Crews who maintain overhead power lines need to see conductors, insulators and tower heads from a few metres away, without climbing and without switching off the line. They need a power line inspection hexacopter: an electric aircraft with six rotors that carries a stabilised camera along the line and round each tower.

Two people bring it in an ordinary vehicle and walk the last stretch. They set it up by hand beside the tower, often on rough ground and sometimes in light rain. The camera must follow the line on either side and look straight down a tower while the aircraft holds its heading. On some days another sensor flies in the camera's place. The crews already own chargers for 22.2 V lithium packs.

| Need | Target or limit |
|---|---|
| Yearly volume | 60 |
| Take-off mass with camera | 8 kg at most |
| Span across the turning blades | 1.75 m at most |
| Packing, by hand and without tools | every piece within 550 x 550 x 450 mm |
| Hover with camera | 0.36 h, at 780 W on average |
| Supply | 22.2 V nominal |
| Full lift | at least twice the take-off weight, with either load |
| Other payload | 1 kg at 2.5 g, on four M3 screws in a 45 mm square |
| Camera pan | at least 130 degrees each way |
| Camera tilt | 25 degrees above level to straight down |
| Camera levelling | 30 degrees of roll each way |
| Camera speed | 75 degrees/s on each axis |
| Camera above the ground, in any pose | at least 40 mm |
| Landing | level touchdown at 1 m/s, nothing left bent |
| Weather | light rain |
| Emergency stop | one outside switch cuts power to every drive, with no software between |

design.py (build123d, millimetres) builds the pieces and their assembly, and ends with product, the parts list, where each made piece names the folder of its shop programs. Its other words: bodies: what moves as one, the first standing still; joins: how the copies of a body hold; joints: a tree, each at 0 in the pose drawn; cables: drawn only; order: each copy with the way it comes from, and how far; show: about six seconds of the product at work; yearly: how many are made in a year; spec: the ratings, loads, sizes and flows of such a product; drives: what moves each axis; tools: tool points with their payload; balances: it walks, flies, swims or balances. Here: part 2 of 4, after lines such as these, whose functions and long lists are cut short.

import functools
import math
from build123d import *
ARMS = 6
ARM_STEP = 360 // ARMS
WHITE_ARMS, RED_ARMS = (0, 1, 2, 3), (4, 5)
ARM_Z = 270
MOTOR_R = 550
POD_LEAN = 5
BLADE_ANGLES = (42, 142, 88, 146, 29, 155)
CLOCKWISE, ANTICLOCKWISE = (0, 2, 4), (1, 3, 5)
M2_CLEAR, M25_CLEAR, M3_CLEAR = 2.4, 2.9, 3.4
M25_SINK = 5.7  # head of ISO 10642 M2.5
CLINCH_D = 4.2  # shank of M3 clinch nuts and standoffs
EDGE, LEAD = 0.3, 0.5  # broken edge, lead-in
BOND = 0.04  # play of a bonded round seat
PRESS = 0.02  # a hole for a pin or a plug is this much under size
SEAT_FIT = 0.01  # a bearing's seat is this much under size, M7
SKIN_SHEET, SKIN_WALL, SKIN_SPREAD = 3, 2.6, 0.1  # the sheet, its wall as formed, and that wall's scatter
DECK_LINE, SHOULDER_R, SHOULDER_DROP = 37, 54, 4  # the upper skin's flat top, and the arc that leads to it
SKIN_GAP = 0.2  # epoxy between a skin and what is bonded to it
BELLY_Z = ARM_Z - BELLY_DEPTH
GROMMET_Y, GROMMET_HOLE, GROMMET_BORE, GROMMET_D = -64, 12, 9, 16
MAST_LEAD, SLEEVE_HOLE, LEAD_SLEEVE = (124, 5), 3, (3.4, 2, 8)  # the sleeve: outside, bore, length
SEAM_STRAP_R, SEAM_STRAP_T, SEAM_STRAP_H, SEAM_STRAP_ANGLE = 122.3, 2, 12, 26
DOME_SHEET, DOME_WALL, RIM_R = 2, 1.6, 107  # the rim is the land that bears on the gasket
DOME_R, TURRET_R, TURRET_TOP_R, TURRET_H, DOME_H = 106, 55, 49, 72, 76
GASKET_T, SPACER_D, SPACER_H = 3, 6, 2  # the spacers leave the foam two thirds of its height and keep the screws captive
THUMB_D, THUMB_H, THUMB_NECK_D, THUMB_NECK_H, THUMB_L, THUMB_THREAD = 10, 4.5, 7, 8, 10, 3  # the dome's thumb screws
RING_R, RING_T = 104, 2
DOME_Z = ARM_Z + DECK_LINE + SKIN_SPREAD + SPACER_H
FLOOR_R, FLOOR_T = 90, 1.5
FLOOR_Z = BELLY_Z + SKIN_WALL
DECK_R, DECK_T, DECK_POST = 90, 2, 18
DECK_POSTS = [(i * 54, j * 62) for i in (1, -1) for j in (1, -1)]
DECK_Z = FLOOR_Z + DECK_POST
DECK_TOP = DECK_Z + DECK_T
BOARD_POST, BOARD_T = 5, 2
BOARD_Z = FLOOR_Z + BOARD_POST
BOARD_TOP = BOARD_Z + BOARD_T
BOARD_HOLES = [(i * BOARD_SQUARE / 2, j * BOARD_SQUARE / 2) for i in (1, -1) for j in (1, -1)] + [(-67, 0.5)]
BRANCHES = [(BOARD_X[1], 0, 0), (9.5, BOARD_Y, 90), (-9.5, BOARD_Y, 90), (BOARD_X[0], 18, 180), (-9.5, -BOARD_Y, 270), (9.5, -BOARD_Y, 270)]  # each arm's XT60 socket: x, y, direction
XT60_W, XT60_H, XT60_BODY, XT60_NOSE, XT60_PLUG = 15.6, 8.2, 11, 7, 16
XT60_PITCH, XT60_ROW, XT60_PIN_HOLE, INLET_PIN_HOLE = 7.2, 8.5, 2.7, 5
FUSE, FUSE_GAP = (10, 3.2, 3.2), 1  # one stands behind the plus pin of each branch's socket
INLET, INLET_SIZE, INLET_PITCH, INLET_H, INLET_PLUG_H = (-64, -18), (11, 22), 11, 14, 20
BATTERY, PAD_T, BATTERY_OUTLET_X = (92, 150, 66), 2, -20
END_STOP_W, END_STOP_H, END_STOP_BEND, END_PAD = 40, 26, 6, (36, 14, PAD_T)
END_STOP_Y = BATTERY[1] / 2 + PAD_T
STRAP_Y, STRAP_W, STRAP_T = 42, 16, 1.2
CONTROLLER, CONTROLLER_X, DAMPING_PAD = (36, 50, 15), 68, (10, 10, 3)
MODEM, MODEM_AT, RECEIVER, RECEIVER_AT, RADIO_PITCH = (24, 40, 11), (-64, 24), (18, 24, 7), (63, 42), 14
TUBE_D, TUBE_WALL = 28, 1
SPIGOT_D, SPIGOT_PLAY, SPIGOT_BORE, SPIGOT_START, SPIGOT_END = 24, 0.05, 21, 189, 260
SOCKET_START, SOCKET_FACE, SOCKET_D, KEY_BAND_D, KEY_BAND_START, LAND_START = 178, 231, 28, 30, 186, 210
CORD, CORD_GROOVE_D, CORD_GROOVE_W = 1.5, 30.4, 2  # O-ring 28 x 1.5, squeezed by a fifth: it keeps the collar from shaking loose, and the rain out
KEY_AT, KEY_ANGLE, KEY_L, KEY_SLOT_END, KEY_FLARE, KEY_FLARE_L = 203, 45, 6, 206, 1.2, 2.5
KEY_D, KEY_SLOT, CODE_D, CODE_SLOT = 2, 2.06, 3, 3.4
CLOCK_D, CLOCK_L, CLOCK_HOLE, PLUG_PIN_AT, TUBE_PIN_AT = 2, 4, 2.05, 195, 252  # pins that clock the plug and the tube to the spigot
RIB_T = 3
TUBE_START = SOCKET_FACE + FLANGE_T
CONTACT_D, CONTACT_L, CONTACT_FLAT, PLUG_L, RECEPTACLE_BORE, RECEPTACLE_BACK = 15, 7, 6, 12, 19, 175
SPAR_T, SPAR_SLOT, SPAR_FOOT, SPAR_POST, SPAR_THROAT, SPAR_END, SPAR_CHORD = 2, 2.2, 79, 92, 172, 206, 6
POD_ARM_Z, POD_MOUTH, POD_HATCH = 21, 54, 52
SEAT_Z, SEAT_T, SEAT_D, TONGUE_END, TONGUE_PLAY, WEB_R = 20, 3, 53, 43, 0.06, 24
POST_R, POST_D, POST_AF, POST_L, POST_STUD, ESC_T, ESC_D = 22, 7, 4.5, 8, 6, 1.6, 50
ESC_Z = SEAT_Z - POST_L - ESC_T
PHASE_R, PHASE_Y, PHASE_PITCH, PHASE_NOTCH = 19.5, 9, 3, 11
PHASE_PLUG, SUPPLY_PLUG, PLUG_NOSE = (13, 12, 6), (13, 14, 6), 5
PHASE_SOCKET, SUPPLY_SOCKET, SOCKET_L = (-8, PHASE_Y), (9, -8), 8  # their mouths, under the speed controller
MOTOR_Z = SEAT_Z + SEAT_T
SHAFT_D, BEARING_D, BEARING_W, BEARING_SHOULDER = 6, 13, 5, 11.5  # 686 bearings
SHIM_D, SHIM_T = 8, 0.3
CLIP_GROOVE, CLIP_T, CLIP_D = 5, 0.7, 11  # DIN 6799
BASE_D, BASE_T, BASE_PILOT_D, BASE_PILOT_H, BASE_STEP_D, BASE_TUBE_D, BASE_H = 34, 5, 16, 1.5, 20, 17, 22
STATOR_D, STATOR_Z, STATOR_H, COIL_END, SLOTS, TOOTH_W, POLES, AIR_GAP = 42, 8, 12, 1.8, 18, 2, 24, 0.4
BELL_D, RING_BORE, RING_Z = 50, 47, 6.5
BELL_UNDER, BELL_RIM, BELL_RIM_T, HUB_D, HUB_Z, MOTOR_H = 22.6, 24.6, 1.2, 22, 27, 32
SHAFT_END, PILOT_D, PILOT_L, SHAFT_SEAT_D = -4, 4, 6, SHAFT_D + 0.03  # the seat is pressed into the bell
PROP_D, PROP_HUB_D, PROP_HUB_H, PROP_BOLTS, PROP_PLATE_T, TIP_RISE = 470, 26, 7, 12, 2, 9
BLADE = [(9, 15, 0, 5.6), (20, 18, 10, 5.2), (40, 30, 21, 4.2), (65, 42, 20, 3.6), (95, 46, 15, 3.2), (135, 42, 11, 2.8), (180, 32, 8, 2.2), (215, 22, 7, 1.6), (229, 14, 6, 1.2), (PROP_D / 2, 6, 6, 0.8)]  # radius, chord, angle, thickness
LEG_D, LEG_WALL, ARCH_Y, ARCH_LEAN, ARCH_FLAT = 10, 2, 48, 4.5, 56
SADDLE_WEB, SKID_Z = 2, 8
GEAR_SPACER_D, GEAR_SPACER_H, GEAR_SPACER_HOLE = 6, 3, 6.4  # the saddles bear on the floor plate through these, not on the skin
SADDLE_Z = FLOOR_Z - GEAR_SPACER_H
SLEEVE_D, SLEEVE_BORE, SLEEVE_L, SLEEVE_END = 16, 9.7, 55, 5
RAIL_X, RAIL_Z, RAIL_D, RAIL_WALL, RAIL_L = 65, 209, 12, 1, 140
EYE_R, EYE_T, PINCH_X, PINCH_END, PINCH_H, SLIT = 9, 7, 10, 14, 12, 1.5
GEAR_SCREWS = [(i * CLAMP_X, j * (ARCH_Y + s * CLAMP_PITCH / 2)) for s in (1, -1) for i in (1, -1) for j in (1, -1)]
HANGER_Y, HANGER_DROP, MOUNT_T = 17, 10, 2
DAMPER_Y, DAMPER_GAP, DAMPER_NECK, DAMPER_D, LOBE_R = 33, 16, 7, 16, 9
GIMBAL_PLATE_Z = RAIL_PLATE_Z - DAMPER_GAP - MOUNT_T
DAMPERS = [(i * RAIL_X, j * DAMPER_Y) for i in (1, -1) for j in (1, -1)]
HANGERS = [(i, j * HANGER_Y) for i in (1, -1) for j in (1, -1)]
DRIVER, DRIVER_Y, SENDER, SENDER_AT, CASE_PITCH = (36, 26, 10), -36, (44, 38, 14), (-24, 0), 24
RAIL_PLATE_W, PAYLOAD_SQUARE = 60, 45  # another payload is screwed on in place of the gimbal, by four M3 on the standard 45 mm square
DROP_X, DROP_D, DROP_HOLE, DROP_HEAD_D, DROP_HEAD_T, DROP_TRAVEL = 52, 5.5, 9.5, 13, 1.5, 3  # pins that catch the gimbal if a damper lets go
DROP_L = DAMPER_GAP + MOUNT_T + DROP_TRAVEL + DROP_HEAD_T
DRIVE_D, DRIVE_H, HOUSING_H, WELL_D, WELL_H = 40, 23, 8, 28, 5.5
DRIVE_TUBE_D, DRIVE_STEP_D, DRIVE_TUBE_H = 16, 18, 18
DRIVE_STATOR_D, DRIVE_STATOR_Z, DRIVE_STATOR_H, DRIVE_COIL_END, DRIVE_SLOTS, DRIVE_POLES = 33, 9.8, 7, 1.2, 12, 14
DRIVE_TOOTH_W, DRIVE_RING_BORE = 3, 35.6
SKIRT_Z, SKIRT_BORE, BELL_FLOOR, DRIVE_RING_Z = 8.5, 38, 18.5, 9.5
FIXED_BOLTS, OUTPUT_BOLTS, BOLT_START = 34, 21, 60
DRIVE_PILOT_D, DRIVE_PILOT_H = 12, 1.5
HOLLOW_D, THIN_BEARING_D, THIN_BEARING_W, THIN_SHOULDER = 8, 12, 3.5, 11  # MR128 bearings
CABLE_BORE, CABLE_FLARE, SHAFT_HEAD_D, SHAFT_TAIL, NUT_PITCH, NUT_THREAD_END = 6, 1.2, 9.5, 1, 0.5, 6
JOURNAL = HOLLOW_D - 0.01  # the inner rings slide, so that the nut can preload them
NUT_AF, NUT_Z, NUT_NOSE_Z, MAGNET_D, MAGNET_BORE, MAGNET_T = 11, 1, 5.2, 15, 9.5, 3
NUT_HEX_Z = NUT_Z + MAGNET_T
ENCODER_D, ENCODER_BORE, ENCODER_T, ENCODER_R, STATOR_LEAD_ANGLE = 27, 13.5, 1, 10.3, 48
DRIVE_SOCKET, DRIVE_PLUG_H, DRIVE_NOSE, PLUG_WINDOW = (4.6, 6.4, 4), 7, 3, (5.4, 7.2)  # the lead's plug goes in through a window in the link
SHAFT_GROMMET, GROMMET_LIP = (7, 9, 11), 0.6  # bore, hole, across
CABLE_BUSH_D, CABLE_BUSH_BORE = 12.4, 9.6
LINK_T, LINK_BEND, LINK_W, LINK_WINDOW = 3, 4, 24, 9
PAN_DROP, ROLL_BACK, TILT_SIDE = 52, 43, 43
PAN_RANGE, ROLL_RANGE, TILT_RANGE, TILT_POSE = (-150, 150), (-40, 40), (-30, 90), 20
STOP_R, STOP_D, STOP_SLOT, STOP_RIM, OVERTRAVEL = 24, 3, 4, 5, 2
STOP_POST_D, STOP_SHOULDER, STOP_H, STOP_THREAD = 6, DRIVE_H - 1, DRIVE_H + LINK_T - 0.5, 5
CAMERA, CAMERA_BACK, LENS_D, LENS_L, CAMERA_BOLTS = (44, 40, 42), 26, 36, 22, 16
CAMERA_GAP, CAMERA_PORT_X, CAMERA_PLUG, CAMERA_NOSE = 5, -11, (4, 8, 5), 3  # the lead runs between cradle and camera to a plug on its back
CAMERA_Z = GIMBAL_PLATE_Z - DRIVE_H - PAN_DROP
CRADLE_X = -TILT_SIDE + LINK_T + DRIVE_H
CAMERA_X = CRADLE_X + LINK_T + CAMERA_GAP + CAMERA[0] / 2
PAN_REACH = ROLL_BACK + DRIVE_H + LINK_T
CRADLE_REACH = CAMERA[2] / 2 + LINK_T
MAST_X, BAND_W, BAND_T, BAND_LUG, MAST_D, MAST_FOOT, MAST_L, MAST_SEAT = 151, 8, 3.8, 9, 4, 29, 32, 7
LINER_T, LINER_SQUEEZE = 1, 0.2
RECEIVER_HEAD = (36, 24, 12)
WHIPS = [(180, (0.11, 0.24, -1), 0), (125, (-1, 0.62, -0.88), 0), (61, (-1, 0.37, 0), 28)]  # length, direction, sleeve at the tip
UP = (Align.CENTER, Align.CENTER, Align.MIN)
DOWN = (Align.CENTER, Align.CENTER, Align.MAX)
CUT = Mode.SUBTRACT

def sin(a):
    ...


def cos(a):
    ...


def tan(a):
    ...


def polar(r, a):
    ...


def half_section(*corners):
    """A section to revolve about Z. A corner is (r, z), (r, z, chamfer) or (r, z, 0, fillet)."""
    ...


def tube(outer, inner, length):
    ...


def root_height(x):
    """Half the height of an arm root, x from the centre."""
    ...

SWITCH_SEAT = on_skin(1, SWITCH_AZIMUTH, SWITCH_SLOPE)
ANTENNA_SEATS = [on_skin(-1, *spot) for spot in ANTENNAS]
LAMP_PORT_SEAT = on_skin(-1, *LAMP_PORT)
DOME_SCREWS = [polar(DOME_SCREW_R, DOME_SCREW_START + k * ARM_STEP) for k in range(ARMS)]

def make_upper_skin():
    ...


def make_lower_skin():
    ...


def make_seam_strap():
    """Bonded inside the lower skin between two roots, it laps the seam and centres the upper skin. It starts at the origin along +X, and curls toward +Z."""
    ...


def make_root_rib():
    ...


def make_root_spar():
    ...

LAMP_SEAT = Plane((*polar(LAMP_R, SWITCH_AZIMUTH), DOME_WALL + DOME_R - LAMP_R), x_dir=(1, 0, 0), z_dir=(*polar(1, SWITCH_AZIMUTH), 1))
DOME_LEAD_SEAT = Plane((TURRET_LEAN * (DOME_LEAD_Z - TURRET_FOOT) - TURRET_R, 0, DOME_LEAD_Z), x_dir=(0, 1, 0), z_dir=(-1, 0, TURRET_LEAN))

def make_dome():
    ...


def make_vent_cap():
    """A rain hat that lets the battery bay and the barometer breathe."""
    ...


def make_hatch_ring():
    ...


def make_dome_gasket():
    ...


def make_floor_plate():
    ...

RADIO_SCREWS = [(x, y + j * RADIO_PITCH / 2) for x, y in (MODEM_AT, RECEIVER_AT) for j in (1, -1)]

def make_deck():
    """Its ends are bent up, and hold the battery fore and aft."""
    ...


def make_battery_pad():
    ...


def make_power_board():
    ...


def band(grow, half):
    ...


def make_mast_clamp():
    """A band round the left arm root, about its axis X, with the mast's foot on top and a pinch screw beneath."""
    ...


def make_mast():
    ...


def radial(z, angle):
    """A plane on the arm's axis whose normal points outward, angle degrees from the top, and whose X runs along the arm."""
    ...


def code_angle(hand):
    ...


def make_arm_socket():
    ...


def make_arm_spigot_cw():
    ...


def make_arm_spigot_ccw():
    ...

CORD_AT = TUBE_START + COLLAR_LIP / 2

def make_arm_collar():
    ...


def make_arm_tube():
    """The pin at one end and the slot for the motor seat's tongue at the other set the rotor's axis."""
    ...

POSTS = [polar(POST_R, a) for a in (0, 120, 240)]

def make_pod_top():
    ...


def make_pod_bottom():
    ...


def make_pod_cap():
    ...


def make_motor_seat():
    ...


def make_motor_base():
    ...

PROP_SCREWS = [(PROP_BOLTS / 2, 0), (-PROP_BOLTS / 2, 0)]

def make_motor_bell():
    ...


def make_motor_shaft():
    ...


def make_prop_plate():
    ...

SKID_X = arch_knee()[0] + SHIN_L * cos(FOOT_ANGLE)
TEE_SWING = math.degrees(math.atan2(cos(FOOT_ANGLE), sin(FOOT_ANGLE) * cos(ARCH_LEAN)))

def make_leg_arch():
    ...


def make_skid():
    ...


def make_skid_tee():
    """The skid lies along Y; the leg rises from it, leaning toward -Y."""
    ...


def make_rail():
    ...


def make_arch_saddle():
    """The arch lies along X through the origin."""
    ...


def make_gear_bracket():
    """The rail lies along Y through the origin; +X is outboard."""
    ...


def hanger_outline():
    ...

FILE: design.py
def make_rail_hanger():
    """The rail lies along Y through the origin; one screw holds the plate and pinches the rail."""
    with BuildPart() as part:
        extrude(Plane.XZ * hanger_outline(), EYE_T / 2, both=True)
        Cylinder(RAIL_D / 2, EYE_T, rotation=(90, 0, 0), mode=CUT)
        with Locations((PINCH_X, 0, 0)):
            Box(PINCH_END, EYE_T, SLIT, mode=CUT)
            Cylinder(3 / 2, PINCH_H, align=UP, mode=CUT)
            Cylinder(M3_CLEAR / 2, PINCH_H, align=DOWN, mode=CUT)
    return part.part


# ---------------------------------------------------------------- gimbal

HANGER_SCREWS = [(i * (RAIL_X - PINCH_X), y) for i, y in HANGERS]
SENDER_SCREWS = [(SENDER_AT[0], SENDER_AT[1] + j * CASE_PITCH / 2) for j in (1, -1)]
DRIVER_SCREWS = [(i * CASE_PITCH / 2, DRIVER_Y) for i in (1, -1)]
FIXED_SCREWS = [polar(FIXED_BOLTS / 2, BOLT_START + 120 * k) for k in range(3)]
OUTPUT_SCREWS = [polar(OUTPUT_BOLTS / 2, BOLT_START + 120 * k) for k in range(3)]
ENCODER_SCREWS = [(0, ENCODER_R), (0, -ENCODER_R)]
STATOR_LEAD = polar(ENCODER_R, STATOR_LEAD_ANGLE)
PAYLOAD_NUTS = [(i * PAYLOAD_SQUARE / 2, j * PAYLOAD_SQUARE / 2) for i in (1, -1) for j in (1, -1)]
DROP_PINS = [(DROP_X, 0), (-DROP_X, 0)]


def rail_plate_outline():
    with BuildSketch() as outline:
        Rectangle(2 * RAIL_X, RAIL_PLATE_W)
        with Locations((RAIL_X, 0), (-RAIL_X, 0)):
            SlotCenterToCenter(2 * DAMPER_Y, 2 * LOBE_R, rotation=90)
        fillet([v for v in outline.vertices() if abs(abs(v.Y) - RAIL_PLATE_W / 2) < 0.1], 2)
        with Locations((25, 0)):
            RectangleRounded(38, 30, 6, mode=CUT)
        with Locations(*PAYLOAD_NUTS, *DROP_PINS):
            Circle(CLINCH_D / 2, mode=CUT)
        with Locations(*DAMPERS):
            Circle(DAMPER_NECK / 2, mode=CUT)
        with Locations(*HANGER_SCREWS):
            Circle(M3_CLEAR / 2, mode=CUT)
        with Locations(*SENDER_SCREWS):
            Circle(M25_CLEAR / 2, mode=CUT)
    return outline.sketch


def make_rail_plate():
    with BuildPart() as part:
        extrude(rail_plate_outline(), MOUNT_T)
    return part.part


def gimbal_plate_outline():
    with BuildSketch() as outline:
        with Locations((0, (DRIVER_Y - DRIVER[1] / 2 + STOP_R) / 2)):
            RectangleRounded(2 * STOP_R, STOP_R - DRIVER_Y + DRIVER[1] / 2, 6)
        for x, y in DAMPERS[:2]:
            SlotCenterPoint((0, 0), (x, y), DAMPER_D)
        SlotCenterToCenter(2 * DROP_X, DAMPER_D)
        fillet([v for v in outline.vertices() if STOP_R - 1 < abs(v.X) < DROP_X - 1 and -STOP_R < v.Y < DAMPER_D], 2)
        with Locations(*DROP_PINS):
            Circle(DROP_HOLE / 2, mode=CUT)
        with Locations(*DAMPERS):
            Circle(DAMPER_NECK / 2, mode=CUT)
        with Locations(*FIXED_SCREWS, *DRIVER_SCREWS):
            Circle(M25_CLEAR / 2, mode=CUT)
        Circle(SHAFT_GROMMET[1] / 2, mode=CUT)
        with Locations((ENCODER_R, 0)):
            RectangleRounded(*PLUG_WINDOW, 0.6, mode=CUT)
    return outline.sketch


def make_gimbal_plate():
    with BuildPart() as part:
        extrude(gimbal_plate_outline(), MOUNT_T)
        with Locations((0, -STOP_R, MOUNT_T)):
            CounterSinkHole(M25_CLEAR / 2, M25_SINK / 2, MOUNT_T, 90)
    return part.part


def make_drop_pin():
    """Screwed under the rail plate, it hangs free through the gimbal plate."""
    with BuildPart() as part:
        revolve(half_section((M3_CLEAR / 2, 0), (DROP_HEAD_D / 2, 0), (DROP_HEAD_D / 2, DROP_HEAD_T, EDGE), (DROP_D / 2, DROP_HEAD_T), (DROP_D / 2, DROP_L, 0.2), (M3_CLEAR / 2, DROP_L)), Axis.Z)
    return part.part


def make_stop_post():
    """Stands beside a drive; the link runs against its tip just past the controller's range."""
    with BuildPart() as part:
        revolve(half_section((0, 0), (STOP_POST_D / 2, 0, 0.2), (STOP_POST_D / 2, STOP_SHOULDER, EDGE), (STOP_D / 2, STOP_SHOULDER), (STOP_D / 2, STOP_H, EDGE), (0, STOP_H)), Axis.Z)
        Cylinder(2.5 / 2, STOP_THREAD, align=UP, mode=CUT)
    return part.part


def make_drive_housing():
    seat, shoulder, stem = (THIN_BEARING_D - SEAT_FIT) / 2, THIN_SHOULDER / 2, (DRIVE_TUBE_D - BOND) / 2
    low, high = WELL_H + THIN_BEARING_W, DRIVE_TUBE_H - THIN_BEARING_W
    with BuildPart() as part:
        revolve(half_section((WELL_D / 2, 0, EDGE), (DRIVE_D / 2, 0, LEAD), (DRIVE_D / 2, HOUSING_H, EDGE), (DRIVE_STEP_D / 2, HOUSING_H), (DRIVE_STEP_D / 2, DRIVE_STATOR_Z), (stem, DRIVE_STATOR_Z), (stem, DRIVE_TUBE_H, EDGE),
                             (seat, DRIVE_TUBE_H, EDGE), (seat, high), (shoulder, high), (shoulder, low), (seat, low), (seat, WELL_H, EDGE), (WELL_D / 2, WELL_H)), Axis.Z)
        with Locations(*FIXED_SCREWS):
            Hole(2.5 / 2)
        with Locations(*ENCODER_SCREWS, STATOR_LEAD):
            Cylinder(2 / 2, HOUSING_H, align=UP, mode=CUT)
    return part.part


def make_drive_bell():
    with BuildPart() as part:
        revolve(half_section((SKIRT_BORE / 2, SKIRT_Z, EDGE), (DRIVE_D / 2, SKIRT_Z), (DRIVE_D / 2, DRIVE_H, 1), (SHAFT_HEAD_D / 2, DRIVE_H, EDGE), (SHAFT_HEAD_D / 2, BELL_FLOOR, EDGE), (SKIRT_BORE / 2, BELL_FLOOR)), Axis.Z)
        with Locations(*OUTPUT_SCREWS):
            Hole(2.5 / 2)
    return part.part


def make_drive_shaft():
    """Pressed into the bell up to its flange, which carries what hangs on the drive and is the link's pilot."""
    head, pilot, top = SHAFT_HEAD_D / 2 + 0.015, (DRIVE_PILOT_D - BOND) / 2, DRIVE_H + DRIVE_PILOT_H
    with BuildPart() as part:
        revolve(half_section((CABLE_BORE / 2, SHAFT_TAIL), (JOURNAL / 2, SHAFT_TAIL, EDGE), (JOURNAL / 2, DRIVE_TUBE_H), (head, DRIVE_TUBE_H, 0.2), (head, DRIVE_H), (pilot, DRIVE_H), (pilot, top, EDGE),
                             (CABLE_BORE / 2, top, CABLE_FLARE)), Axis.Z)
    return part.part


def make_preload_nut():
    """Its nose bears on the inner ring; the encoder's magnet sits on its sleeve, against the hexagon."""
    with BuildPart() as part:
        with BuildSketch(Plane.XY.offset(NUT_HEX_Z)):
            RegularPolygon(NUT_AF / 2, 6, major_radius=False)
        extrude(amount=NUT_NOSE_Z - NUT_HEX_Z)
        with Locations((0, 0, NUT_Z)):
            Cylinder((MAGNET_BORE - BOND) / 2, WELL_H - NUT_Z, align=UP)
        Hole(HOLLOW_D / 2)
    return part.part


def encoder_outline():
    with BuildSketch() as outline:
        Circle(ENCODER_D / 2)
        Circle(ENCODER_BORE / 2, mode=CUT)
        with Locations(*ENCODER_SCREWS, polar(ENCODER_R, -STATOR_LEAD_ANGLE)):  # the board lies face down
            Circle(1.1, mode=CUT)
    return outline.sketch


def make_encoder_board():
    with BuildPart() as part:
        extrude(encoder_outline(), ENCODER_T)
    return part.part


BEND_OUT = LINK_T + LINK_BEND


def link_foot(reach, stop, rim=True):
    """The leg of a link that is screwed to a bell at the origin, out to its bend along +X. stop: the angles between which the post's tip runs, in a slot if it has a rim."""
    start, end = stop[0] - OVERTRAVEL, stop[1] + OVERTRAVEL
    with BuildSketch() as leg:
        Circle(DRIVE_D / 2)
        Rectangle(reach, LINK_W, align=(Align.MIN, Align.CENTER))
        track = CenterArc((0, 0), STOP_R, start, end - start, mode=Mode.PRIVATE)
        if rim:
            SlotArc(track, 2 * STOP_RIM)
        SlotArc(track, STOP_SLOT, mode=CUT)
        with Locations((reach - BEND_OUT, 0)):
            Rectangle(reach, LINK_W + 8, align=(Align.MIN, Align.CENTER), mode=CUT)
    return leg.sketch


def link_wing(rise):
    """The leg of a link that carries the next drive, rise along +X from the foot's outer face."""
    with BuildSketch() as leg:
        with Locations((BEND_OUT, 0)):
            Rectangle(rise - BEND_OUT, LINK_W, align=(Align.MIN, Align.CENTER))
            Circle(LINK_WINDOW / 2, mode=CUT)
        with Locations((rise, 0)):
            Circle(DRIVE_D / 2)
            Circle(SHAFT_GROMMET[1] / 2, mode=CUT)
        fillet([v for v in leg.vertices() if abs(abs(v.Y) - LINK_W / 2) < 0.01 and v.X > BEND_OUT + 1], 8)
        with Locations((rise - ENCODER_R, 0)):
            RectangleRounded(*PLUG_WINDOW, 0.6, mode=CUT)
    return leg.sketch


def cradle_wing():
    with BuildSketch() as leg:
        with Locations((BEND_OUT, 0)):
            Rectangle(CAMERA_GAP + CAMERA[0] - 6, LINK_W, align=(Align.MIN, Align.CENTER))
        fillet(leg.vertices().group_by(Axis.X)[-1], 6)
        with Locations((CAMERA_X - CRADLE_X, 0)), GridLocations(CAMERA_BOLTS, 0, 2, 1):
            Circle(M25_CLEAR / 2, mode=CUT)
    return leg.sketch


def wing_plane(reach):
    """The outer face of a link's wing: the wing's X rises along the link's Z, and the normal points inward."""
    return Plane((reach, 0, 0), x_dir=(0, 0, 1), z_dir=(-1, 0, 0))


def wing_screws(rise):
    """Three for the drive, and one for its stop post."""
    return [(rise - x, y) for x, y in (*FIXED_SCREWS, (STOP_R, 0))]


def bent_link(foot, wing, reach, rise=None):
    """An angle of sheet, with the foot's outer face on z = 0. With rise it carries a drive, and has a window for the cables in its bend."""
    with BuildPart() as part:
        extrude(foot, LINK_T, dir=(0, 0, 1))
        extrude(wing_plane(reach) * wing, LINK_T, dir=(-1, 0, 0))
        with BuildSketch(Plane.XZ):
            with Locations((reach - BEND_OUT, BEND_OUT)):
                Circle(BEND_OUT)
                Circle(LINK_BEND, mode=CUT)
                Rectangle(BEND_OUT, BEND_OUT, align=(Align.MIN, Align.MAX), mode=Mode.INTERSECT)
        extrude(amount=LINK_W / 2, both=True)
        Hole(DRIVE_PILOT_D / 2, LINK_T)
        with Locations(Plane.XY.offset(LINK_T)), Locations(*OUTPUT_SCREWS):
            CounterSinkHole(M25_CLEAR / 2, M25_SINK / 2, LINK_T, 90)
        if rise:
            with Locations((reach - BEND_OUT, 0, 0)):
                Cylinder(LINK_WINDOW / 2, LINK_T, align=UP, mode=CUT)
                Box(BEND_OUT, LINK_WINDOW, BEND_OUT, align=(Align.MIN, Align.CENTER, Align.MIN), mode=CUT)
            with Locations(Plane((reach, 0, 0), x_dir=(0, 0, 1), z_dir=(1, 0, 0))):
                with Locations(*wing_screws(rise)):
                    CounterSinkHole(M25_CLEAR / 2, M25_SINK / 2, LINK_T, 90)
    return part.part


PAN_STOP = (180 + PAN_RANGE[0], 180 + PAN_RANGE[1])
ROLL_STOP = (-90 + ROLL_RANGE[0], -90 + ROLL_RANGE[1])
TILT_STOP = (-90 - TILT_RANGE[1], -90 - TILT_RANGE[0])


def make_drop_arm():
    return bent_link(link_foot(PAN_REACH, PAN_STOP, False), link_wing(PAN_DROP), PAN_REACH, PAN_DROP)


def make_yoke():
    return bent_link(link_foot(TILT_SIDE, ROLL_STOP), link_wing(ROLL_BACK), TILT_SIDE, ROLL_BACK)


def make_cradle():
    return bent_link(link_foot(CRADLE_REACH, TILT_STOP), cradle_wing(), CRADLE_REACH)


# ---------------------------------------------------------------- bought parts

def make_screw(d, length, head="cap"):
    """ISO 4762 cap, ISO 7380 button, ISO 10642 countersunk, ISO 7045 pan or ISO 4026 grub screw."""
    across, high = {"cap": ({2: 3.8, 2.5: 4.5, 3: 5.5}[d], d), "button": (1.9 * d, 0.55 * d), "sunk": (2.24 * d, 0), "pan": (2 * d, 0.8 * d), "grub": (d, 0)}[head]
    r, rim = d / 2, across / 2
    top = {"cap": [(r, 0), (rim, 0), (rim, high, 0.1 * d)], "button": [(r, 0), (rim, 0), (rim, 0.1 * d), (0.7 * d, 0.4 * d), (0.4 * d, high)], "sunk": [(r, r - rim), (rim, 0)], "pan": [(r, 0), (rim, 0), (rim, high, 0, 0.4 * d)], "grub": [(r, 0)]}[head]
    with BuildPart() as part:
        revolve(half_section((0, -length), (r, -length, 0.12 * d), *top, (0, high)), Axis.Z)
        with BuildSketch(Plane.XY.offset(high)):
            RegularPolygon({"cap": 0.4, "grub": 0.25}.get(head, 0.3) * d, 6, major_radius=False)
        extrude(amount=-0.4 * d, mode=CUT)
    return part.part


def make_thumb_screw():
    """Captive: its shank is turned down between head and thread."""
    waist, top = 1.1, THUMB_NECK_H + THUMB_H
    with BuildPart() as part:
        revolve(half_section((0, -THUMB_L), (1.5, -THUMB_L, EDGE), (1.5, THUMB_THREAD - THUMB_L), (waist, THUMB_THREAD - THUMB_L), (waist, 0), (THUMB_NECK_D / 2, 0), (THUMB_NECK_D / 2, THUMB_NECK_H),
                             (THUMB_D / 2, THUMB_NECK_H, LEAD), (THUMB_D / 2, top, LEAD), (0, top)), Axis.Z)
        with Locations((0, 0, THUMB_NECK_H)), PolarLocations(THUMB_D / 2 + 0.3, 10):
            Cylinder(0.9, THUMB_H, align=UP, mode=CUT)
    return part.part


def make_pod_post():
    """A hexagon standoff, its stud up."""
    with BuildPart() as part:
        with BuildSketch():
            RegularPolygon(POST_AF / 2, 6, major_radius=False)
        extrude(amount=POST_L)
        Cylinder(2.5 / 2, POST_L + POST_STUD, align=UP)
        Cylinder(2.5 / 2, POST_STUD, align=UP, mode=CUT)
    return part.part


def make_nut(d, across, high):
    with BuildPart() as part:
        with BuildSketch():
            RegularPolygon(across / 2, 6, major_radius=False)
            Circle(d / 2, mode=CUT)
        extrude(amount=high)
    return part.part


def make_lock_nut():
    """ISO 10511 M2."""
    with BuildPart() as part:
        add(make_nut(2, 4, 1.6))
        revolve(half_section((1, 1.6), (1.9, 1.6), (1.9, 2.2, EDGE), (1, 2.2)), Axis.Z)
    return part.part


def make_o_ring(bore, cord):
    with BuildPart() as part:
        Torus((bore + cord) / 2, cord / 2)
    return part.part


def make_clinch_nut():
    with BuildPart() as part:
        revolve(half_section((1.5, -0.9), (CLINCH_D / 2, -0.9), (CLINCH_D / 2, 0), (3.15, 0), (3.15, 1.5), (1.5, 1.5)), Axis.Z)
    return part.part


def make_dowel(d, length):
    with BuildPart() as part:
        Cylinder(d / 2, length, align=UP)
        chamfer(part.edges().filter_by(GeomType.CIRCLE), d / 10)
    return part.part


def make_clip():
    with BuildPart() as part:
        with BuildSketch():
            Circle(CLIP_D / 2)
            Circle(CLIP_GROOVE / 2, mode=CUT)
            Polygon((0, -2), (CLIP_D, -2.3), (CLIP_D, 2.3), (0, 2), align=None, mode=CUT)
        extrude(amount=CLIP_T)
    return part.part


def make_stator(outer, bore, z, stack, coil_end, slots, tooth):
    """A wound core: yoke, teeth with their shoes, and a coil on each tooth."""
    yoke, shoe = bore / 2 + 2, outer / 2 - 1
    width = 2 * (yoke + 0.5) * tan(180 / slots) - 0.3
    with BuildPart() as part:
        with BuildSketch(Plane.XY.offset(z)):
            Circle(outer / 2)
            Circle(shoe, mode=CUT)
            with PolarLocations(outer / 2, slots, 180 / slots):
                Rectangle(4, 1.4, mode=CUT)
            with PolarLocations(yoke - 0.5, slots):
                Rectangle(shoe - yoke + 0.8, tooth, align=(Align.MIN, Align.CENTER))
            Circle(yoke)
            Circle(bore / 2, mode=CUT)
        extrude(amount=stack)
        with BuildPart(mode=Mode.PRIVATE) as coil:
            with BuildSketch(Plane.YZ.offset(yoke + 0.5)):
                with Locations((0, z + stack / 2)):
                    RectangleRounded(width, stack + 2 * coil_end, 1.1)
            extrude(amount=shoe - yoke - 1.1)
        with PolarLocations(0, slots):
            add(coil.part)
    return part.part


def make_magnet_ring(outer, bore, low, high, gap_d, z, stack, poles):
    """A steel ring with its magnets."""
    with BuildPart() as part:
        with BuildSketch(Plane.XY.offset(z)):
            with PolarLocations(gap_d / 2, poles):
                Rectangle(outer, 0.8 * math.pi * gap_d / poles, align=(Align.MIN, Align.CENTER))
            Circle((outer + bore) / 4, mode=Mode.INTERSECT)
        extrude(amount=stack)
        with BuildSketch(Plane.XY.offset(low)):
            Circle(outer / 2)
            Circle(bore / 2, mode=CUT)
        extrude(amount=high - low)
    return part.part


def aerofoil(hand, radius, chord, angle, thick):
    """A blade's section, its round edge leading."""
    plane = Plane((radius, 0, PROP_HUB_H / 2 + TIP_RISE * (2 * radius / PROP_D) ** 1.5), x_dir=(0, hand * cos(angle), sin(angle)), z_dir=(hand, 0, 0))
    shape = [(-0.5, 0.0), (-0.15, 0.42), (0.2, 0.55), (0.42, 0.3), (0.5, -0.1), (0.4, -0.4), (0.15, -0.42), (-0.2, -0.3), (-0.5, -0.2)]
    points = [plane.from_local_coords((u * chord, v * thick)) for u, v in shape]
    return Face(Wire([Edge.make_spline(points, parameters=list(range(len(points)))), Edge.make_line(points[-1], points[0])]))


def make_propeller(hand):
    """hand: 1 turns anticlockwise seen from above, -1 clockwise."""
    with BuildPart() as part:
        blade = loft([aerofoil(hand, *station) for station in BLADE])
        add(blade, rotation=(0, 0, 180))
        Cylinder(PROP_HUB_D / 2, PROP_HUB_H, align=UP)
        Hole(PILOT_D / 2)
        with Locations(*PROP_SCREWS):
            Hole(3.2 / 2)
    return part.part


def plug_nose(width, height, length, under=0):
    """The keyed part of a small plug that is in its socket, from the origin along -Z."""
    with BuildPart() as part:
        Box(width - 1.6 - under, height - 1.6, length, align=DOWN)
        chamfer(part.edges().filter_by(Axis.Z).group_by(Axis.Y)[0], height / 6)
    return part.part


def make_plug(length, width, height, nose):
    """It stands on its socket's mouth, at z = 0."""
    with BuildPart() as part:
        Box(width, height, length, align=UP)
        chamfer(part.edges().group_by(Axis.Z)[-1], LEAD)
        add(plug_nose(width, height, nose))
    return part.part


PLUG_Z = ESC_Z - PHASE_PLUG[2] / 2
PHASE_MOUTH = Plane((*PHASE_SOCKET, PLUG_Z), x_dir=(0, 1, 0), z_dir=(1, 0, 0)).location
SUPPLY_MOUTH = Plane((*SUPPLY_SOCKET, PLUG_Z), x_dir=(0, -1, 0), z_dir=(-1, 0, 0)).location


def make_speed_controller():
    """Both sockets are on its underside, and are plugged through the pod's hatch."""
    with BuildPart() as part:
        with BuildSketch(Plane.XY.offset(ESC_Z)):
            Circle(ESC_D / 2)
            with Locations((PHASE_SOCKET[0] + PHASE_PLUG[0], PHASE_Y)):  # notches for the leads
                Rectangle(ESC_D, PHASE_NOTCH, align=(Align.MIN, Align.CENTER), mode=CUT)
            with Locations((SUPPLY_SOCKET[0] - SUPPLY_PLUG[0] - 4, SUPPLY_SOCKET[1] + 2)):
                Rectangle(ESC_D, SUPPLY_PLUG[1] + 2, align=(Align.MAX, Align.CENTER), mode=CUT)
            with Locations(*POSTS):
                Circle(M25_CLEAR / 2, mode=CUT)
        extrude(amount=ESC_T)
        with Locations((5, -9, ESC_Z + ESC_T)):
            Box(22, 20, 1.5, align=UP)  # heat spreader
            with GridLocations(4, 0, 6, 1):
                Box(1.2, 20, 4, align=UP)
        with Locations((-5, 8, ESC_Z + ESC_T)):
            Box(14, 10, 4, align=UP)  # capacitors
        for mouth, (length, width, height) in ((PHASE_MOUTH, PHASE_PLUG), (SUPPLY_MOUTH, SUPPLY_PLUG)):
            with Locations(mouth):
                Box(width, height, SOCKET_L, align=DOWN)
                add(plug_nose(width, height, PLUG_NOSE + LEAD, 2 * PRESS), mode=CUT)
    return part.part


def contact_section(z, play):
    """The D of the arm's connector, its flat on top."""
    with BuildSketch(Plane.XY.offset(z)) as section:
        Circle(CONTACT_D / 2 + play)
        with Locations((-CONTACT_FLAT - play, 0)):
            Rectangle(CONTACT_D, CONTACT_D, align=(Align.MAX, Align.CENTER), mode=CUT)
    return section.sketch


def make_arm_receptacle():
    """It goes in through the socket's mouth, past the pins, with its key in the keyway."""
    body, mouth = (RECEPTACLE_BORE - 0.1) / 2, SPIGOT_START - 0.5
    with BuildPart() as part:
        revolve(half_section((0, RECEPTACLE_BACK), (body, RECEPTACLE_BACK, LEAD), (body, KEY_BAND_START), (SPIGOT_BORE / 2, KEY_BAND_START), (SPIGOT_BORE / 2, mouth, EDGE), (0, mouth)), Axis.Z)
        with Locations((0, 0, SOCKET_START)):
            Box(SPIGOT_BORE / 2 - 0.1, SPAR_SLOT - 0.1, KEY_BAND_START - SOCKET_START, align=(Align.MAX, Align.CENTER, Align.MIN))
        extrude(contact_section(mouth - CONTACT_L, 0.1), CONTACT_L, mode=CUT)
    return part.part


def make_arm_plug():
    body = (SPIGOT_BORE - 0.1) / 2
    with BuildPart() as part:
        extrude(contact_section(SPIGOT_START - CONTACT_L, 0), CONTACT_L)
        chamfer(part.edges().group_by(Axis.Z)[0], LEAD)
        revolve(half_section((0, SPIGOT_START), (body, SPIGOT_START), (body, SPIGOT_START + PLUG_L, LEAD), (0, SPIGOT_START + PLUG_L)), Axis.Z)
        with Locations(radial(PLUG_PIN_AT, 180).offset(SPIGOT_D / 2 - CLOCK_L - LEAD)):
            Cylinder(CLOCK_HOLE / 2, CLOCK_L, align=UP, mode=CUT)
    return part.part


def make_drive_socket():
    with BuildPart() as part:
        Box(*DRIVE_SOCKET, align=DOWN)
        add(plug_nose(*DRIVE_SOCKET[:2], DRIVE_NOSE + 0.2, 2 * PRESS), mode=CUT)
    return part.part


LAMP_PLUG, LAMP_NOSE, LAMP_FLANGE = (5, 5, 5), 5, 1

def make_lamp_socket():
    """A panel socket, its mouth at z = 0."""
    with BuildPart() as part:
        Cylinder(4, LAMP_FLANGE, align=DOWN)
        Cylinder(3, 9, align=DOWN)
        add(plug_nose(*LAMP_PLUG[1:], LAMP_NOSE + LEAD, 2 * PRESS), mode=CUT)
    return part.part


def make_branch_socket(under=0):
    """XT60PW on the board's top, its nose along +X beyond the edge."""
    with BuildPart() as part:
        Box(XT60_BODY, XT60_W, XT60_H, align=(Align.MAX, Align.CENTER, Align.MIN))
        with Locations((0, 0, 1)):
            Box(XT60_NOSE, XT60_W - 2 - under, XT60_H - 2, align=(Align.MIN, Align.CENTER, Align.MIN))
        chamfer(part.edges().filter_by(Axis.X).group_by(SortBy.LENGTH)[0].group_by(Axis.Y)[0], 1.5)  # key
    return part.part


def make_branch_plug():
    with BuildPart() as part:
        Box(XT60_PLUG, XT60_W, XT60_H, align=(Align.MIN, Align.CENTER, Align.MIN))
        chamfer(part.edges().filter_by(Axis.X).group_by(Axis.Y)[0], 1.5)
        add(make_branch_socket(2 * PRESS), mode=CUT)
    return part.part


def make_battery_socket(under=0):
    with BuildPart() as part:
        Box(*INLET_SIZE, INLET_H, align=UP)
        Box(INLET_SIZE[0] - 2.4 - under, INLET_SIZE[1] - 2.4, INLET_H + 9, align=UP)
        chamfer(part.edges().filter_by(Axis.Z).group_by(SortBy.LENGTH)[0].group_by(Axis.Y)[0], 2)  # key
    return part.part


def make_battery_plug():
    with BuildPart() as part:
        with Locations((0, 0, INLET_H)):
            Box(*INLET_SIZE, INLET_PLUG_H, align=UP)
        chamfer(part.edges().filter_by(Axis.Z).group_by(Axis.Y)[0], 2)
        add(make_battery_socket(2 * PRESS), mode=CUT)
    return part.part


def make_case(size, radius=2, tapped=()):
    """A cased module on z = 0, with M2.5 holes in its underside."""
    with BuildPart() as part:
        with BuildSketch():
            RectangleRounded(*size[:2], radius)
        extrude(amount=size[2])
        chamfer(part.edges().group_by(Axis.Z)[-1], min(0.8, size[2] / 5))
        if tapped:
            with Locations(*tapped):
                Cylinder(2.5 / 2, 5.5, align=UP, mode=CUT)
    return part.part


def make_battery():
    with BuildPart() as part:
        Box(*BATTERY, align=UP)
        fillet(part.edges(), 5)
    return part.part


def make_strap():
    high = DECK_T + PAD_T + BATTERY[2]
    with BuildPart() as part:
        with BuildSketch(Plane.XZ):
            with Locations((0, high / 2)):
                RectangleRounded(BATTERY[0] + 2 * STRAP_T, high + 2 * STRAP_T, 1 + STRAP_T)
                RectangleRounded(BATTERY[0], high, 1, mode=CUT)
        extrude(amount=STRAP_W / 2, both=True)
    return part.part


CAMERA_PORT = Plane((CAMERA_PORT_X, CAMERA_BACK, 0), x_dir=(1, 0, 0), z_dir=(0, 1, 0)).location


def make_camera():
    """Its tilt axis is X, and it looks along -Y."""
    front = CAMERA_BACK - CAMERA[1]
    with BuildPart() as part:
        with Locations((0, CAMERA_BACK - CAMERA[1] / 2, 0)):
            Box(*CAMERA)
        fillet(part.edges(), 5)
        with Locations(Plane.XZ.offset(-front)):
            add(lens())
        with Locations(Plane.XY.offset(CAMERA[2] / 2)), GridLocations(CAMERA_BOLTS, 0, 2, 1):
            Cylinder(2.5 / 2, 7, align=DOWN, mode=CUT)
        with Locations(CAMERA_PORT):
            add(plug_nose(*CAMERA_PLUG[1:], CAMERA_NOSE + LEAD, 2 * PRESS), mode=CUT)  # its socket
    return part.part


def lens():
    r = LENS_D / 2
    with BuildPart() as part:
        revolve(half_section((0, -4), (r - 2, -4), (r - 2, 6), (r, 8), (r, LENS_L, 0.8), (r - 2.5, LENS_L), (r - 5, LENS_L - 4), (r - 9, LENS_L - 2.6, 0, 12), (0, LENS_L - 2.2)), Axis.Z)
    return part.part


def make_damper():
    neck, top = DAMPER_NECK / 2, DAMPER_GAP + MOUNT_T
    with BuildPart() as part:
        revolve(half_section((2, -MOUNT_T - 2), (5, -MOUNT_T - 2, 1), (5, -MOUNT_T), (neck, -MOUNT_T), (neck, 0), (5.5, 0), (5.5, 1.5), (DAMPER_D / 2 + 1, DAMPER_GAP / 2, 0, 9), (5.5, DAMPER_GAP - 1.5), (5.5, DAMPER_GAP), (neck, DAMPER_GAP),
                             (neck, top), (5, top), (5, top + 2, 1), (2, top + 2), (2, DAMPER_GAP - 2), (DAMPER_D / 2 - 1, DAMPER_GAP / 2, 0, 5), (2, 2)), Axis.Z)
    return part.part


def make_grommet(bore, hole, across, wall, lip):
    with BuildPart() as part:
        revolve(half_section((bore / 2, -lip, lip / 3), (across / 2, -lip, lip / 2), (across / 2, 0), (hole / 2, 0), (hole / 2, wall), (across / 2, wall), (across / 2, wall + lip, lip / 2), (bore / 2, wall + lip, lip / 3)), Axis.Z)
    return part.part


def make_skid_sleeve():
    with BuildPart() as part:
        revolve(half_section((0, 0), (SLEEVE_BORE / 2, 0), (SLEEVE_BORE / 2, SLEEVE_END - SLEEVE_L), (SLEEVE_D / 2, SLEEVE_END - SLEEVE_L, 0, 2), (SLEEVE_D / 2, SLEEVE_END, 0, 4), (0, SLEEVE_END)), Axis.Z)
    return part.part


def make_band_liner():
    with BuildPart() as part:
        loft(band(LINER_T - LINER_SQUEEZE, BAND_W / 2))
        loft(band(-LINER_SQUEEZE, BAND_W), mode=CUT)
        Box(BAND_W + 1, SLIT, 2 * root_height(MAST_X), align=DOWN, mode=CUT)
    return part.part


def make_satellite_receiver():
    with BuildPart() as part:
        Box(*RECEIVER_HEAD, align=UP)
        fillet(part.edges(), 2.5)
        Cylinder(4, MAST_SEAT, align=DOWN)
        Cylinder(MAST_D / 2 + 0.05, MAST_SEAT, align=DOWN, mode=CUT)
    return part.part


SMA_D, SMA_OUT, SMA_NUT, SMA_GRIP = 6.35, 9, 2, 4
SKIN_SAG = 0.35  # under a flat collar inside the curved skin


def make_antenna_jack():
    """An SMA bulkhead, with the skin's outside at z = 0."""
    with BuildPart() as part:
        Cylinder(SMA_D / 2, SMA_OUT, align=UP)
        Cylinder(SMA_D / 2, SKIN_WALL + SKIN_SAG, align=DOWN)
        with BuildSketch(Plane.XY.offset(-SKIN_WALL - SKIN_SAG)):
            RegularPolygon(4, 6, major_radius=False)
        extrude(amount=-2)
        Cylinder(2, 10, align=DOWN)
    return part.part


def make_whip(k):
    """A whip with a knuckle, screwed on the jack k."""
    length, way, sleeve = WHIPS[k]
    knuckle = Vector(0, 0, SMA_OUT + 8)
    way = Vector([Vector(way).dot(axis) for axis in (ANTENNA_SEATS[k].x_dir, ANTENNA_SEATS[k].y_dir, ANTENNA_SEATS[k].z_dir)])
    with BuildPart() as part:
        with Locations((0, 0, SMA_OUT - SMA_GRIP)):
            Cylinder(4.4, SMA_GRIP + 7, align=UP)
            Cylinder(SMA_D / 2, SMA_GRIP, align=UP, mode=CUT)
        with Locations(knuckle):
            Sphere(5)
        with Locations(Plane(knuckle, z_dir=way)):
            if sleeve:
                Cylinder(1.5, length, align=UP)
                with Locations((0, 0, length)):
                    Cylinder(3.5, sleeve, align=DOWN)
            else:
                Cone(4, 2.5, length, align=UP)
    return part.part


SWITCH_BUSH, SWITCH_NUT, SWITCH_BACK = 7, 1.8, 16


def make_arming_switch():
    """A latching push switch with a threaded bush, the skin's outside at z = 0."""
    with BuildPart() as part:
        Cylinder(SWITCH_BUSH / 2, 3, align=UP)
        Cylinder(2, 7, align=UP)
        Cylinder(SWITCH_BUSH / 2, SKIN_WALL + SKIN_SAG, align=DOWN)
        with Locations((0, 0, -SKIN_WALL - SKIN_SAG)):
            Cylinder(4.5, 10, align=DOWN)
        with GridLocations(4, 0, 2, 1):
            Box(2, 0.6, SWITCH_BACK, align=DOWN)
    return part.part


def make_lamp():
    with BuildPart() as part:
        revolve(half_section((0, 0), (2.9, 0), (2.9, 1), (2.5, 1), (2.5, 8.6, 0, 2.4), (0, 8.6)), Axis.Z)
        Box(3, 0.5, 4, align=DOWN)
    return part.part


# ---------------------------------------------------------------- places

FLIP = Rot(180, 0, 0)
CENTRE = Pos(0, 0, ARM_Z)
ARM = [CENTRE * Rot(0, 0, k * ARM_STEP) for k in range(ARMS)]
COUPLING = [arm * Rot(0, 90, 0) for arm in ARM]
POD = [arm * Pos(MOTOR_R, 0, 0) * Rot(0, -POD_LEAN, 0) * Pos(0, 0, -POD_ARM_Z) for arm in ARM]
MOTOR = [pod * Pos(0, 0, MOTOR_Z) for pod in POD]
HANDS = [-1 if k in CLOCKWISE else 1 for k in range(ARMS)]
ROTOR = [motor * Rot(0, 0, BLADE_ANGLES[k] - k * ARM_STEP) for k, motor in enumerate(MOTOR)]
BRANCH = [Pos(x, y, BOARD_TOP) * Rot(0, 0, a) for x, y, a in BRANCHES]
SKID = [Pos(i * SKID_X, 0, SKID_Z) * Rot(0, -i * TEE_SWING, 0) for i in (1, -1)]
CORNERS = [(i, j) for i in (1, -1) for j in (1, -1)]
BRACKET = [Pos(i * RAIL_X, j * ARCH_Y, RAIL_Z) * Rot(0, 0, 90 - 90 * i) for i, j in CORNERS]
BAND = CENTRE * Pos(MAST_X, 0, 0)
BAND_SCREW = BAND * Pos(0, 0, -root_height(MAST_X) - BAND_T - 3.5) * Rot(90, 0, 0)
DOME = Pos(0, 0, DOME_Z)
LAMP = DOME * LAMP_SEAT.offset(-DOME_WALL - 1.1).location
SWITCH = CENTRE * SWITCH_SEAT.location
LAMP_SOCKET = CENTRE * LAMP_PORT_SEAT.offset(LAMP_FLANGE + SKIN_SPREAD).location
DOME_LEAD = DOME * DOME_LEAD_SEAT.location
JACK = [CENTRE * seat.location for seat in ANTENNA_SEATS]

PAN = Plane((0, 0, GIMBAL_PLATE_Z), x_dir=(1, 0, 0), z_dir=(0, 0, -1)).location
ROLL = Plane((0, ROLL_BACK + DRIVE_H, CAMERA_Z), x_dir=(0, 0, 1), z_dir=(0, -1, 0)).location
TILT = Plane((LINK_T - TILT_SIDE, 0, CAMERA_Z), x_dir=(0, 1, 0), z_dir=(1, 0, 0)).location
DRIVE = [PAN, ROLL, TILT]
OUTPUT = [PAN * Rot(0, 0, -90), ROLL * Rot(0, 0, 90), TILT * Rot(0, 0, 90 + TILT_POSE)]  # each bell, with +X toward its link's bend
LINK = [bell * Pos(0, 0, DRIVE_H) for bell in OUTPUT]
HEAD = Pos(CAMERA_X, 0, CAMERA_Z) * Rot(TILT_POSE, 0, 0)
DRIVE_MOUTH = [drive * Pos(ENCODER_R, 0, WELL_H - ENCODER_T - DRIVE_SOCKET[2]) * FLIP for drive in DRIVE]
STOPS = [Pos(0, -STOP_R, GIMBAL_PLATE_Z) * FLIP, *(drive * Pos(STOP_R, 0, 0) for drive in (ROLL, TILT))]

if __name__ == "__main__":
    inner_ring, outer_ring = tube(8.2, SHAFT_D, BEARING_W), tube(BEARING_D, 8.6, BEARING_W)
    thin_inner, thin_outer = tube(10, HOLLOW_D, THIN_BEARING_W), tube(THIN_BEARING_D, 10.4, THIN_BEARING_W)
    pod_top, pod_bottom, pod_post, phase_plug, supply_plug = make_pod_top(), make_pod_bottom(), make_pod_post(), make_plug(*PHASE_PLUG, PLUG_NOSE), make_plug(*SUPPLY_PLUG, PLUG_NOSE)
    arm_tube, pod_cap, socket, collar, rib, spar, seam_strap = make_arm_tube(), make_pod_cap(), make_arm_socket(), make_arm_collar(), make_root_rib(), make_root_spar(), make_seam_strap()
    spigot_cw, spigot_ccw, code_pin, clock_pin = make_arm_spigot_cw(), make_arm_spigot_ccw(), make_dowel(CODE_D, KEY_L), make_dowel(CLOCK_D, CLOCK_L)
    receptacle, arm_plug, key, esc, seat = make_arm_receptacle(), make_arm_plug(), make_dowel(KEY_D, KEY_L), make_speed_controller(), make_motor_seat()
    base, bell, shaft, shim, clip, prop_plate = make_motor_base(), make_motor_bell(), make_motor_shaft(), tube(SHIM_D, SHAFT_D, SHIM_T), make_clip(), make_prop_plate()
    stator = make_stator(STATOR_D, BASE_TUBE_D, STATOR_Z, STATOR_H, COIL_END, SLOTS, TOOTH_W)
    magnets = make_magnet_ring(BELL_D, RING_BORE, RING_Z, BELL_RIM, STATOR_D + 2 * AIR_GAP, STATOR_Z, STATOR_H, POLES)
    prop_cw, prop_ccw = make_propeller(-1), make_propeller(1)
    drive_stator = make_stator(DRIVE_STATOR_D, DRIVE_TUBE_D, DRIVE_STATOR_Z, DRIVE_STATOR_H, DRIVE_COIL_END, DRIVE_SLOTS, DRIVE_TOOTH_W)
    drive_magnets = make_magnet_ring(SKIRT_BORE - BOND, DRIVE_RING_BORE, DRIVE_RING_Z, BELL_FLOOR, DRIVE_STATOR_D + 0.6, DRIVE_STATOR_Z, DRIVE_STATOR_H, DRIVE_POLES)
    housing, drive_bell, drive_shaft, preload_nut, encoder = make_drive_housing(), make_drive_bell(), make_drive_shaft(), make_preload_nut(), make_encoder_board()
    cable_bush = tube(CABLE_BUSH_D, CABLE_BUSH_BORE, LINK_T - DRIVE_PILOT_H)
    encoder_magnet, stop_post, damper, drop_pin = tube(MAGNET_D, MAGNET_BORE, MAGNET_T), make_stop_post(), make_damper(), make_drop_pin()
    drive_socket, drive_plug = make_drive_socket(), make_plug(DRIVE_PLUG_H, *DRIVE_SOCKET[:2], DRIVE_NOSE)
    arch, skid, tee, sleeve, saddle, bracket, rail, hanger = make_leg_arch(), make_skid(), make_skid_tee(), make_skid_sleeve(), make_arch_saddle(), make_gear_bracket(), make_rail(), make_rail_hanger()
    deck_post, board_post, gear_spacer, clinch = tube(CLINCH_D, 3, DECK_POST), tube(CLINCH_D, 3, BOARD_POST), tube(GEAR_SPACER_D, 3.2, GEAR_SPACER_H), make_clinch_nut()
    dome_spacer, thumb_screw, collar_ring, lead_sleeve, end_pad = tube(SPACER_D, 3, SPACER_H), make_thumb_screw(), make_o_ring(TUBE_D, CORD), tube(*LEAD_SLEEVE), make_case(END_PAD, 3)
    branch_socket, branch_plug, branch_fuse, strap, damping_pad, jack = make_branch_socket(), make_branch_plug(), make_case(FUSE, 1), make_strap(), make_case(DAMPING_PAD, 1), make_antenna_jack()
    m2_nut, sma_nut, m2x3, m2x16 = make_lock_nut(), make_nut(SMA_D, 8, SMA_NUT), make_screw(2, 3, "pan"), make_screw(2, 16)
    m25x6, m25x8 = (make_screw(2.5, length, "button") for length in (6, 8))
    m25x6_sunk, m25x8_sunk = (make_screw(2.5, length, "sunk") for length in (6, 8))
    m3x6, m3x8, grub = make_screw(3, 6, "button"), make_screw(3, 8), make_screw(3, 8, "grub")
    m3x12, m3x16, m3x20, m3x25, m3x30 = (make_screw(3, length) for length in (12, 16, 20, 25, 30))
    motor_bearings, drive_bearings = (-BASE_PILOT_H, BASE_H - BEARING_W), (WELL_H, DRIVE_TUBE_H - THIN_BEARING_W)

    assembly = Compound(children=[
        CENTRE * make_lower_skin(),  # Lower skin-1
        CENTRE * make_upper_skin(),  # Upper skin-1
        *[arm * Rot(0, 0, (ARM_STEP - SEAM_STRAP_ANGLE) / 2) * Plane((SEAM_STRAP_R, 0, 0), x_dir=(0, 1, 0), z_dir=(-1, 0, 0)).location * seam_strap for arm in ARM],  # Seam strap
        Pos(0, 0, FLOOR_Z) * make_floor_plate(),  # Floor plate-1
        *[Pos(x, y, FLOOR_Z) * deck_post for x, y in DECK_POSTS],  # Deck post
        *[Pos(x, y, FLOOR_Z) * board_post for x, y in BOARD_HOLES],  # Board post
        *[Pos(x, y, FLOOR_Z + FLOOR_T) * clinch for x, y in GEAR_SCREWS],  # Gear nut
        *[Pos(x, y, SADDLE_Z) * gear_spacer for x, y in GEAR_SCREWS],  # Gear spacer
        Pos(0, GROMMET_Y, BELLY_Z) * make_grommet(GROMMET_BORE, GROMMET_HOLE, GROMMET_D, SKIN_WALL, 1.5),  # Grommet-1
        CENTRE * Pos(0, 0, DECK_LINE - SKIN_WALL - RING_T) * make_hatch_ring(),  # Hatch ring-1
        *[CENTRE * Pos(x, y, DECK_LINE - SKIN_WALL - RING_T) * FLIP * clinch for x, y in DOME_SCREWS],  # Hatch nut
        CENTRE * Pos(0, 0, DECK_LINE) * make_dome_gasket(),  # Dome gasket-1
        *[DOME * Pos(x, y, -SPACER_H) * dome_spacer for x, y in DOME_SCREWS],  # Dome spacer
        DOME * make_dome(),  # Dome-1
        DOME * Pos(0, 0, DOME_H + SKIN_GAP) * make_vent_cap(),  # Vent cap-1
        *[DOME * Pos(x, y, DOME_WALL) * thumb_screw for x, y in DOME_SCREWS],  # Dome screw
        LAMP * make_lamp(),  # Status lamp-1
        LAMP_SOCKET * make_lamp_socket(),  # Lamp socket-1
        LAMP_SOCKET * make_plug(*LAMP_PLUG, LAMP_NOSE),  # Lamp plug-1
        SWITCH * make_arming_switch(),  # Arming switch-1
        SWITCH * Pos(0, 0, SKIN_SPREAD) * make_nut(SWITCH_BUSH, 10, SWITCH_NUT),  # Switch nut-1
        *[place * socket for place in COUPLING],  # Arm socket
        *[place * radial(KEY_AT, KEY_ANGLE).offset(SPIGOT_BORE / 2 + 0.2).location * key for place in COUPLING],  # Key pin
        *[place * radial(KEY_AT, code_angle(hand)).offset(SPIGOT_BORE / 2 + 0.2).location * code_pin for place, hand in zip(COUPLING, HANDS)],  # Code pin
        *[place * Pos(0, 0, KEY_BAND_START - RIB_T) * Rot(0, 0, turn) * rib for place in COUPLING for turn in (90, 270)],  # Root rib
        *[arm * Plane.XZ.offset(-SPAR_T / 2).location * spar for arm in ARM],  # Root spar
        *[place * receptacle for place in COUPLING],  # Arm receptacle
        Pos(0, 0, BOARD_Z) * make_power_board(),  # Power board-1
        *[Pos(x, y, BOARD_TOP) * m3x6 for x, y in BOARD_HOLES],  # Board screw
        *[place * branch_socket for place in BRANCH],  # Branch socket
        *[place * Pos(-XT60_BODY - FUSE_GAP - FUSE[0] / 2, XT60_PITCH / 2, 0) * branch_fuse for place in BRANCH],  # Branch fuse
        *[place * branch_plug for place in BRANCH],  # Branch plug
        Pos(*INLET, BOARD_TOP) * make_battery_socket(),  # Battery socket-1
        Pos(*INLET, BOARD_TOP) * make_battery_plug(),  # Battery plug-1
        Pos(0, 0, DECK_Z) * make_deck(),  # Deck-1
        *[Pos(x, y, DECK_TOP) * m3x6 for x, y in DECK_POSTS],  # Deck screw
        Pos(0, 0, DECK_TOP) * make_battery_pad(),  # Battery pad-1
        *[Pos(0, j * END_STOP_Y, DECK_Z + END_STOP_H - END_PAD[1] / 2 - 2) * Rot(90 * j, 0, 0) * end_pad for j in (1, -1)],  # End pad
        Pos(0, 0, DECK_TOP + PAD_T) * make_battery(),  # Battery-1
        *[Pos(0, j * STRAP_Y, DECK_Z) * strap for j in (1, -1)],  # Battery strap
        *[Pos(CONTROLLER_X + i * 11, j * 18, DECK_TOP) * damping_pad for i, j in CORNERS],  # Damping pad
        Pos(CONTROLLER_X, 0, DECK_TOP + DAMPING_PAD[2]) * make_case(CONTROLLER, 4),  # Flight controller-1
        Pos(*MODEM_AT, DECK_TOP) * make_case(MODEM, 2, [(0, j * RADIO_PITCH / 2) for j in (1, -1)]),  # Telemetry radio-1
        Pos(*RECEIVER_AT, DECK_TOP) * make_case(RECEIVER, 2, [(0, j * RADIO_PITCH / 2) for j in (1, -1)]),  # Command receiver-1
        *[Pos(x, y, DECK_Z) * FLIP * m25x6 for x, y in RADIO_SCREWS],  # Radio screw
        *[place * jack for place in JACK],  # Antenna jack
        *[place * Pos(0, 0, SKIN_SPREAD) * sma_nut for place in JACK],  # Jack nut
        JACK[0] * make_whip(0),  # Video antenna-1
        JACK[1] * make_whip(1),  # Telemetry antenna-1
        JACK[2] * make_whip(2),  # Command antenna-1
        BAND * make_mast_clamp(),  # Mast clamp-1
        BAND * make_band_liner(),  # Band liner-1
        BAND_SCREW * Pos(0, 0, BAND_LUG / 2) * make_screw(2, 12),  # Band screw-1
        BAND_SCREW * Pos(0, 0, -BAND_LUG / 2) * FLIP * m2_nut,  # Band nut-1
        BAND * Pos(0, 0, MAST_FOOT) * make_mast(),  # Mast-1
        BAND * Pos(0, 0, MAST_FOOT + MAST_L) * make_satellite_receiver(),  # Satellite receiver-1
        *[place * Pos(0, 0, -5) * lead_sleeve for place in (CENTRE * Pos(*MAST_LEAD, root_height(MAST_LEAD[0])), DOME_LEAD)],  # Lead sleeve
        *[COUPLING[k] * Rot(0, 0, KEY_ANGLE) * spigot_cw for k in CLOCKWISE],  # Arm spigot CW
        *[COUPLING[k] * Rot(0, 0, KEY_ANGLE) * spigot_ccw for k in ANTICLOCKWISE],  # Arm spigot CCW
        *[place * radial(x, 180).offset(d / 2 - CLOCK_L - 0.1).location * clock_pin for place in COUPLING for x, d in ((PLUG_PIN_AT, SPIGOT_D), (TUBE_PIN_AT, TUBE_D))],  # Clock pin
        *[place * arm_plug for place in COUPLING],  # Arm plug
        *[place * collar for place in COUPLING],  # Arm collar
        *[place * Pos(0, 0, CORD_AT) * collar_ring for place in COUPLING],  # Collar ring
        *[COUPLING[k] * Pos(0, 0, TUBE_START) * arm_tube for k in WHITE_ARMS],  # White arm tube
        *[COUPLING[k] * Pos(0, 0, TUBE_START) * arm_tube for k in RED_ARMS],  # Red arm tube
        *[POD[k] * pod_top for k in WHITE_ARMS],  # White pod top
        *[POD[k] * pod_top for k in RED_ARMS],  # Red pod top
        *[POD[k] * pod_bottom for k in WHITE_ARMS],  # White pod bottom
        *[POD[k] * pod_bottom for k in RED_ARMS],  # Red pod bottom
        *[place * Pos(0, 0, SEAT_Z) * seat for place in POD],  # Motor seat
        *[place * Pos(x, y, z - POST_L) * Rot(0, 0, 30) * pod_post for place in POD for z in (SEAT_Z, ESC_Z) for x, y in POSTS],  # Pod post
        *[place * esc for place in POD],  # Speed controller
        *[place * PHASE_MOUTH * phase_plug for place in POD],  # Phase plug
        *[place * SUPPLY_MOUTH * supply_plug for place in POD],  # Supply plug
        *[place * pod_cap for place in POD],  # Pod cap
        *[place * Pos(x, y) * FLIP * m25x6_sunk for place in POD for x, y in POSTS],  # Cap screw
        *[place * base for place in MOTOR],  # Motor base
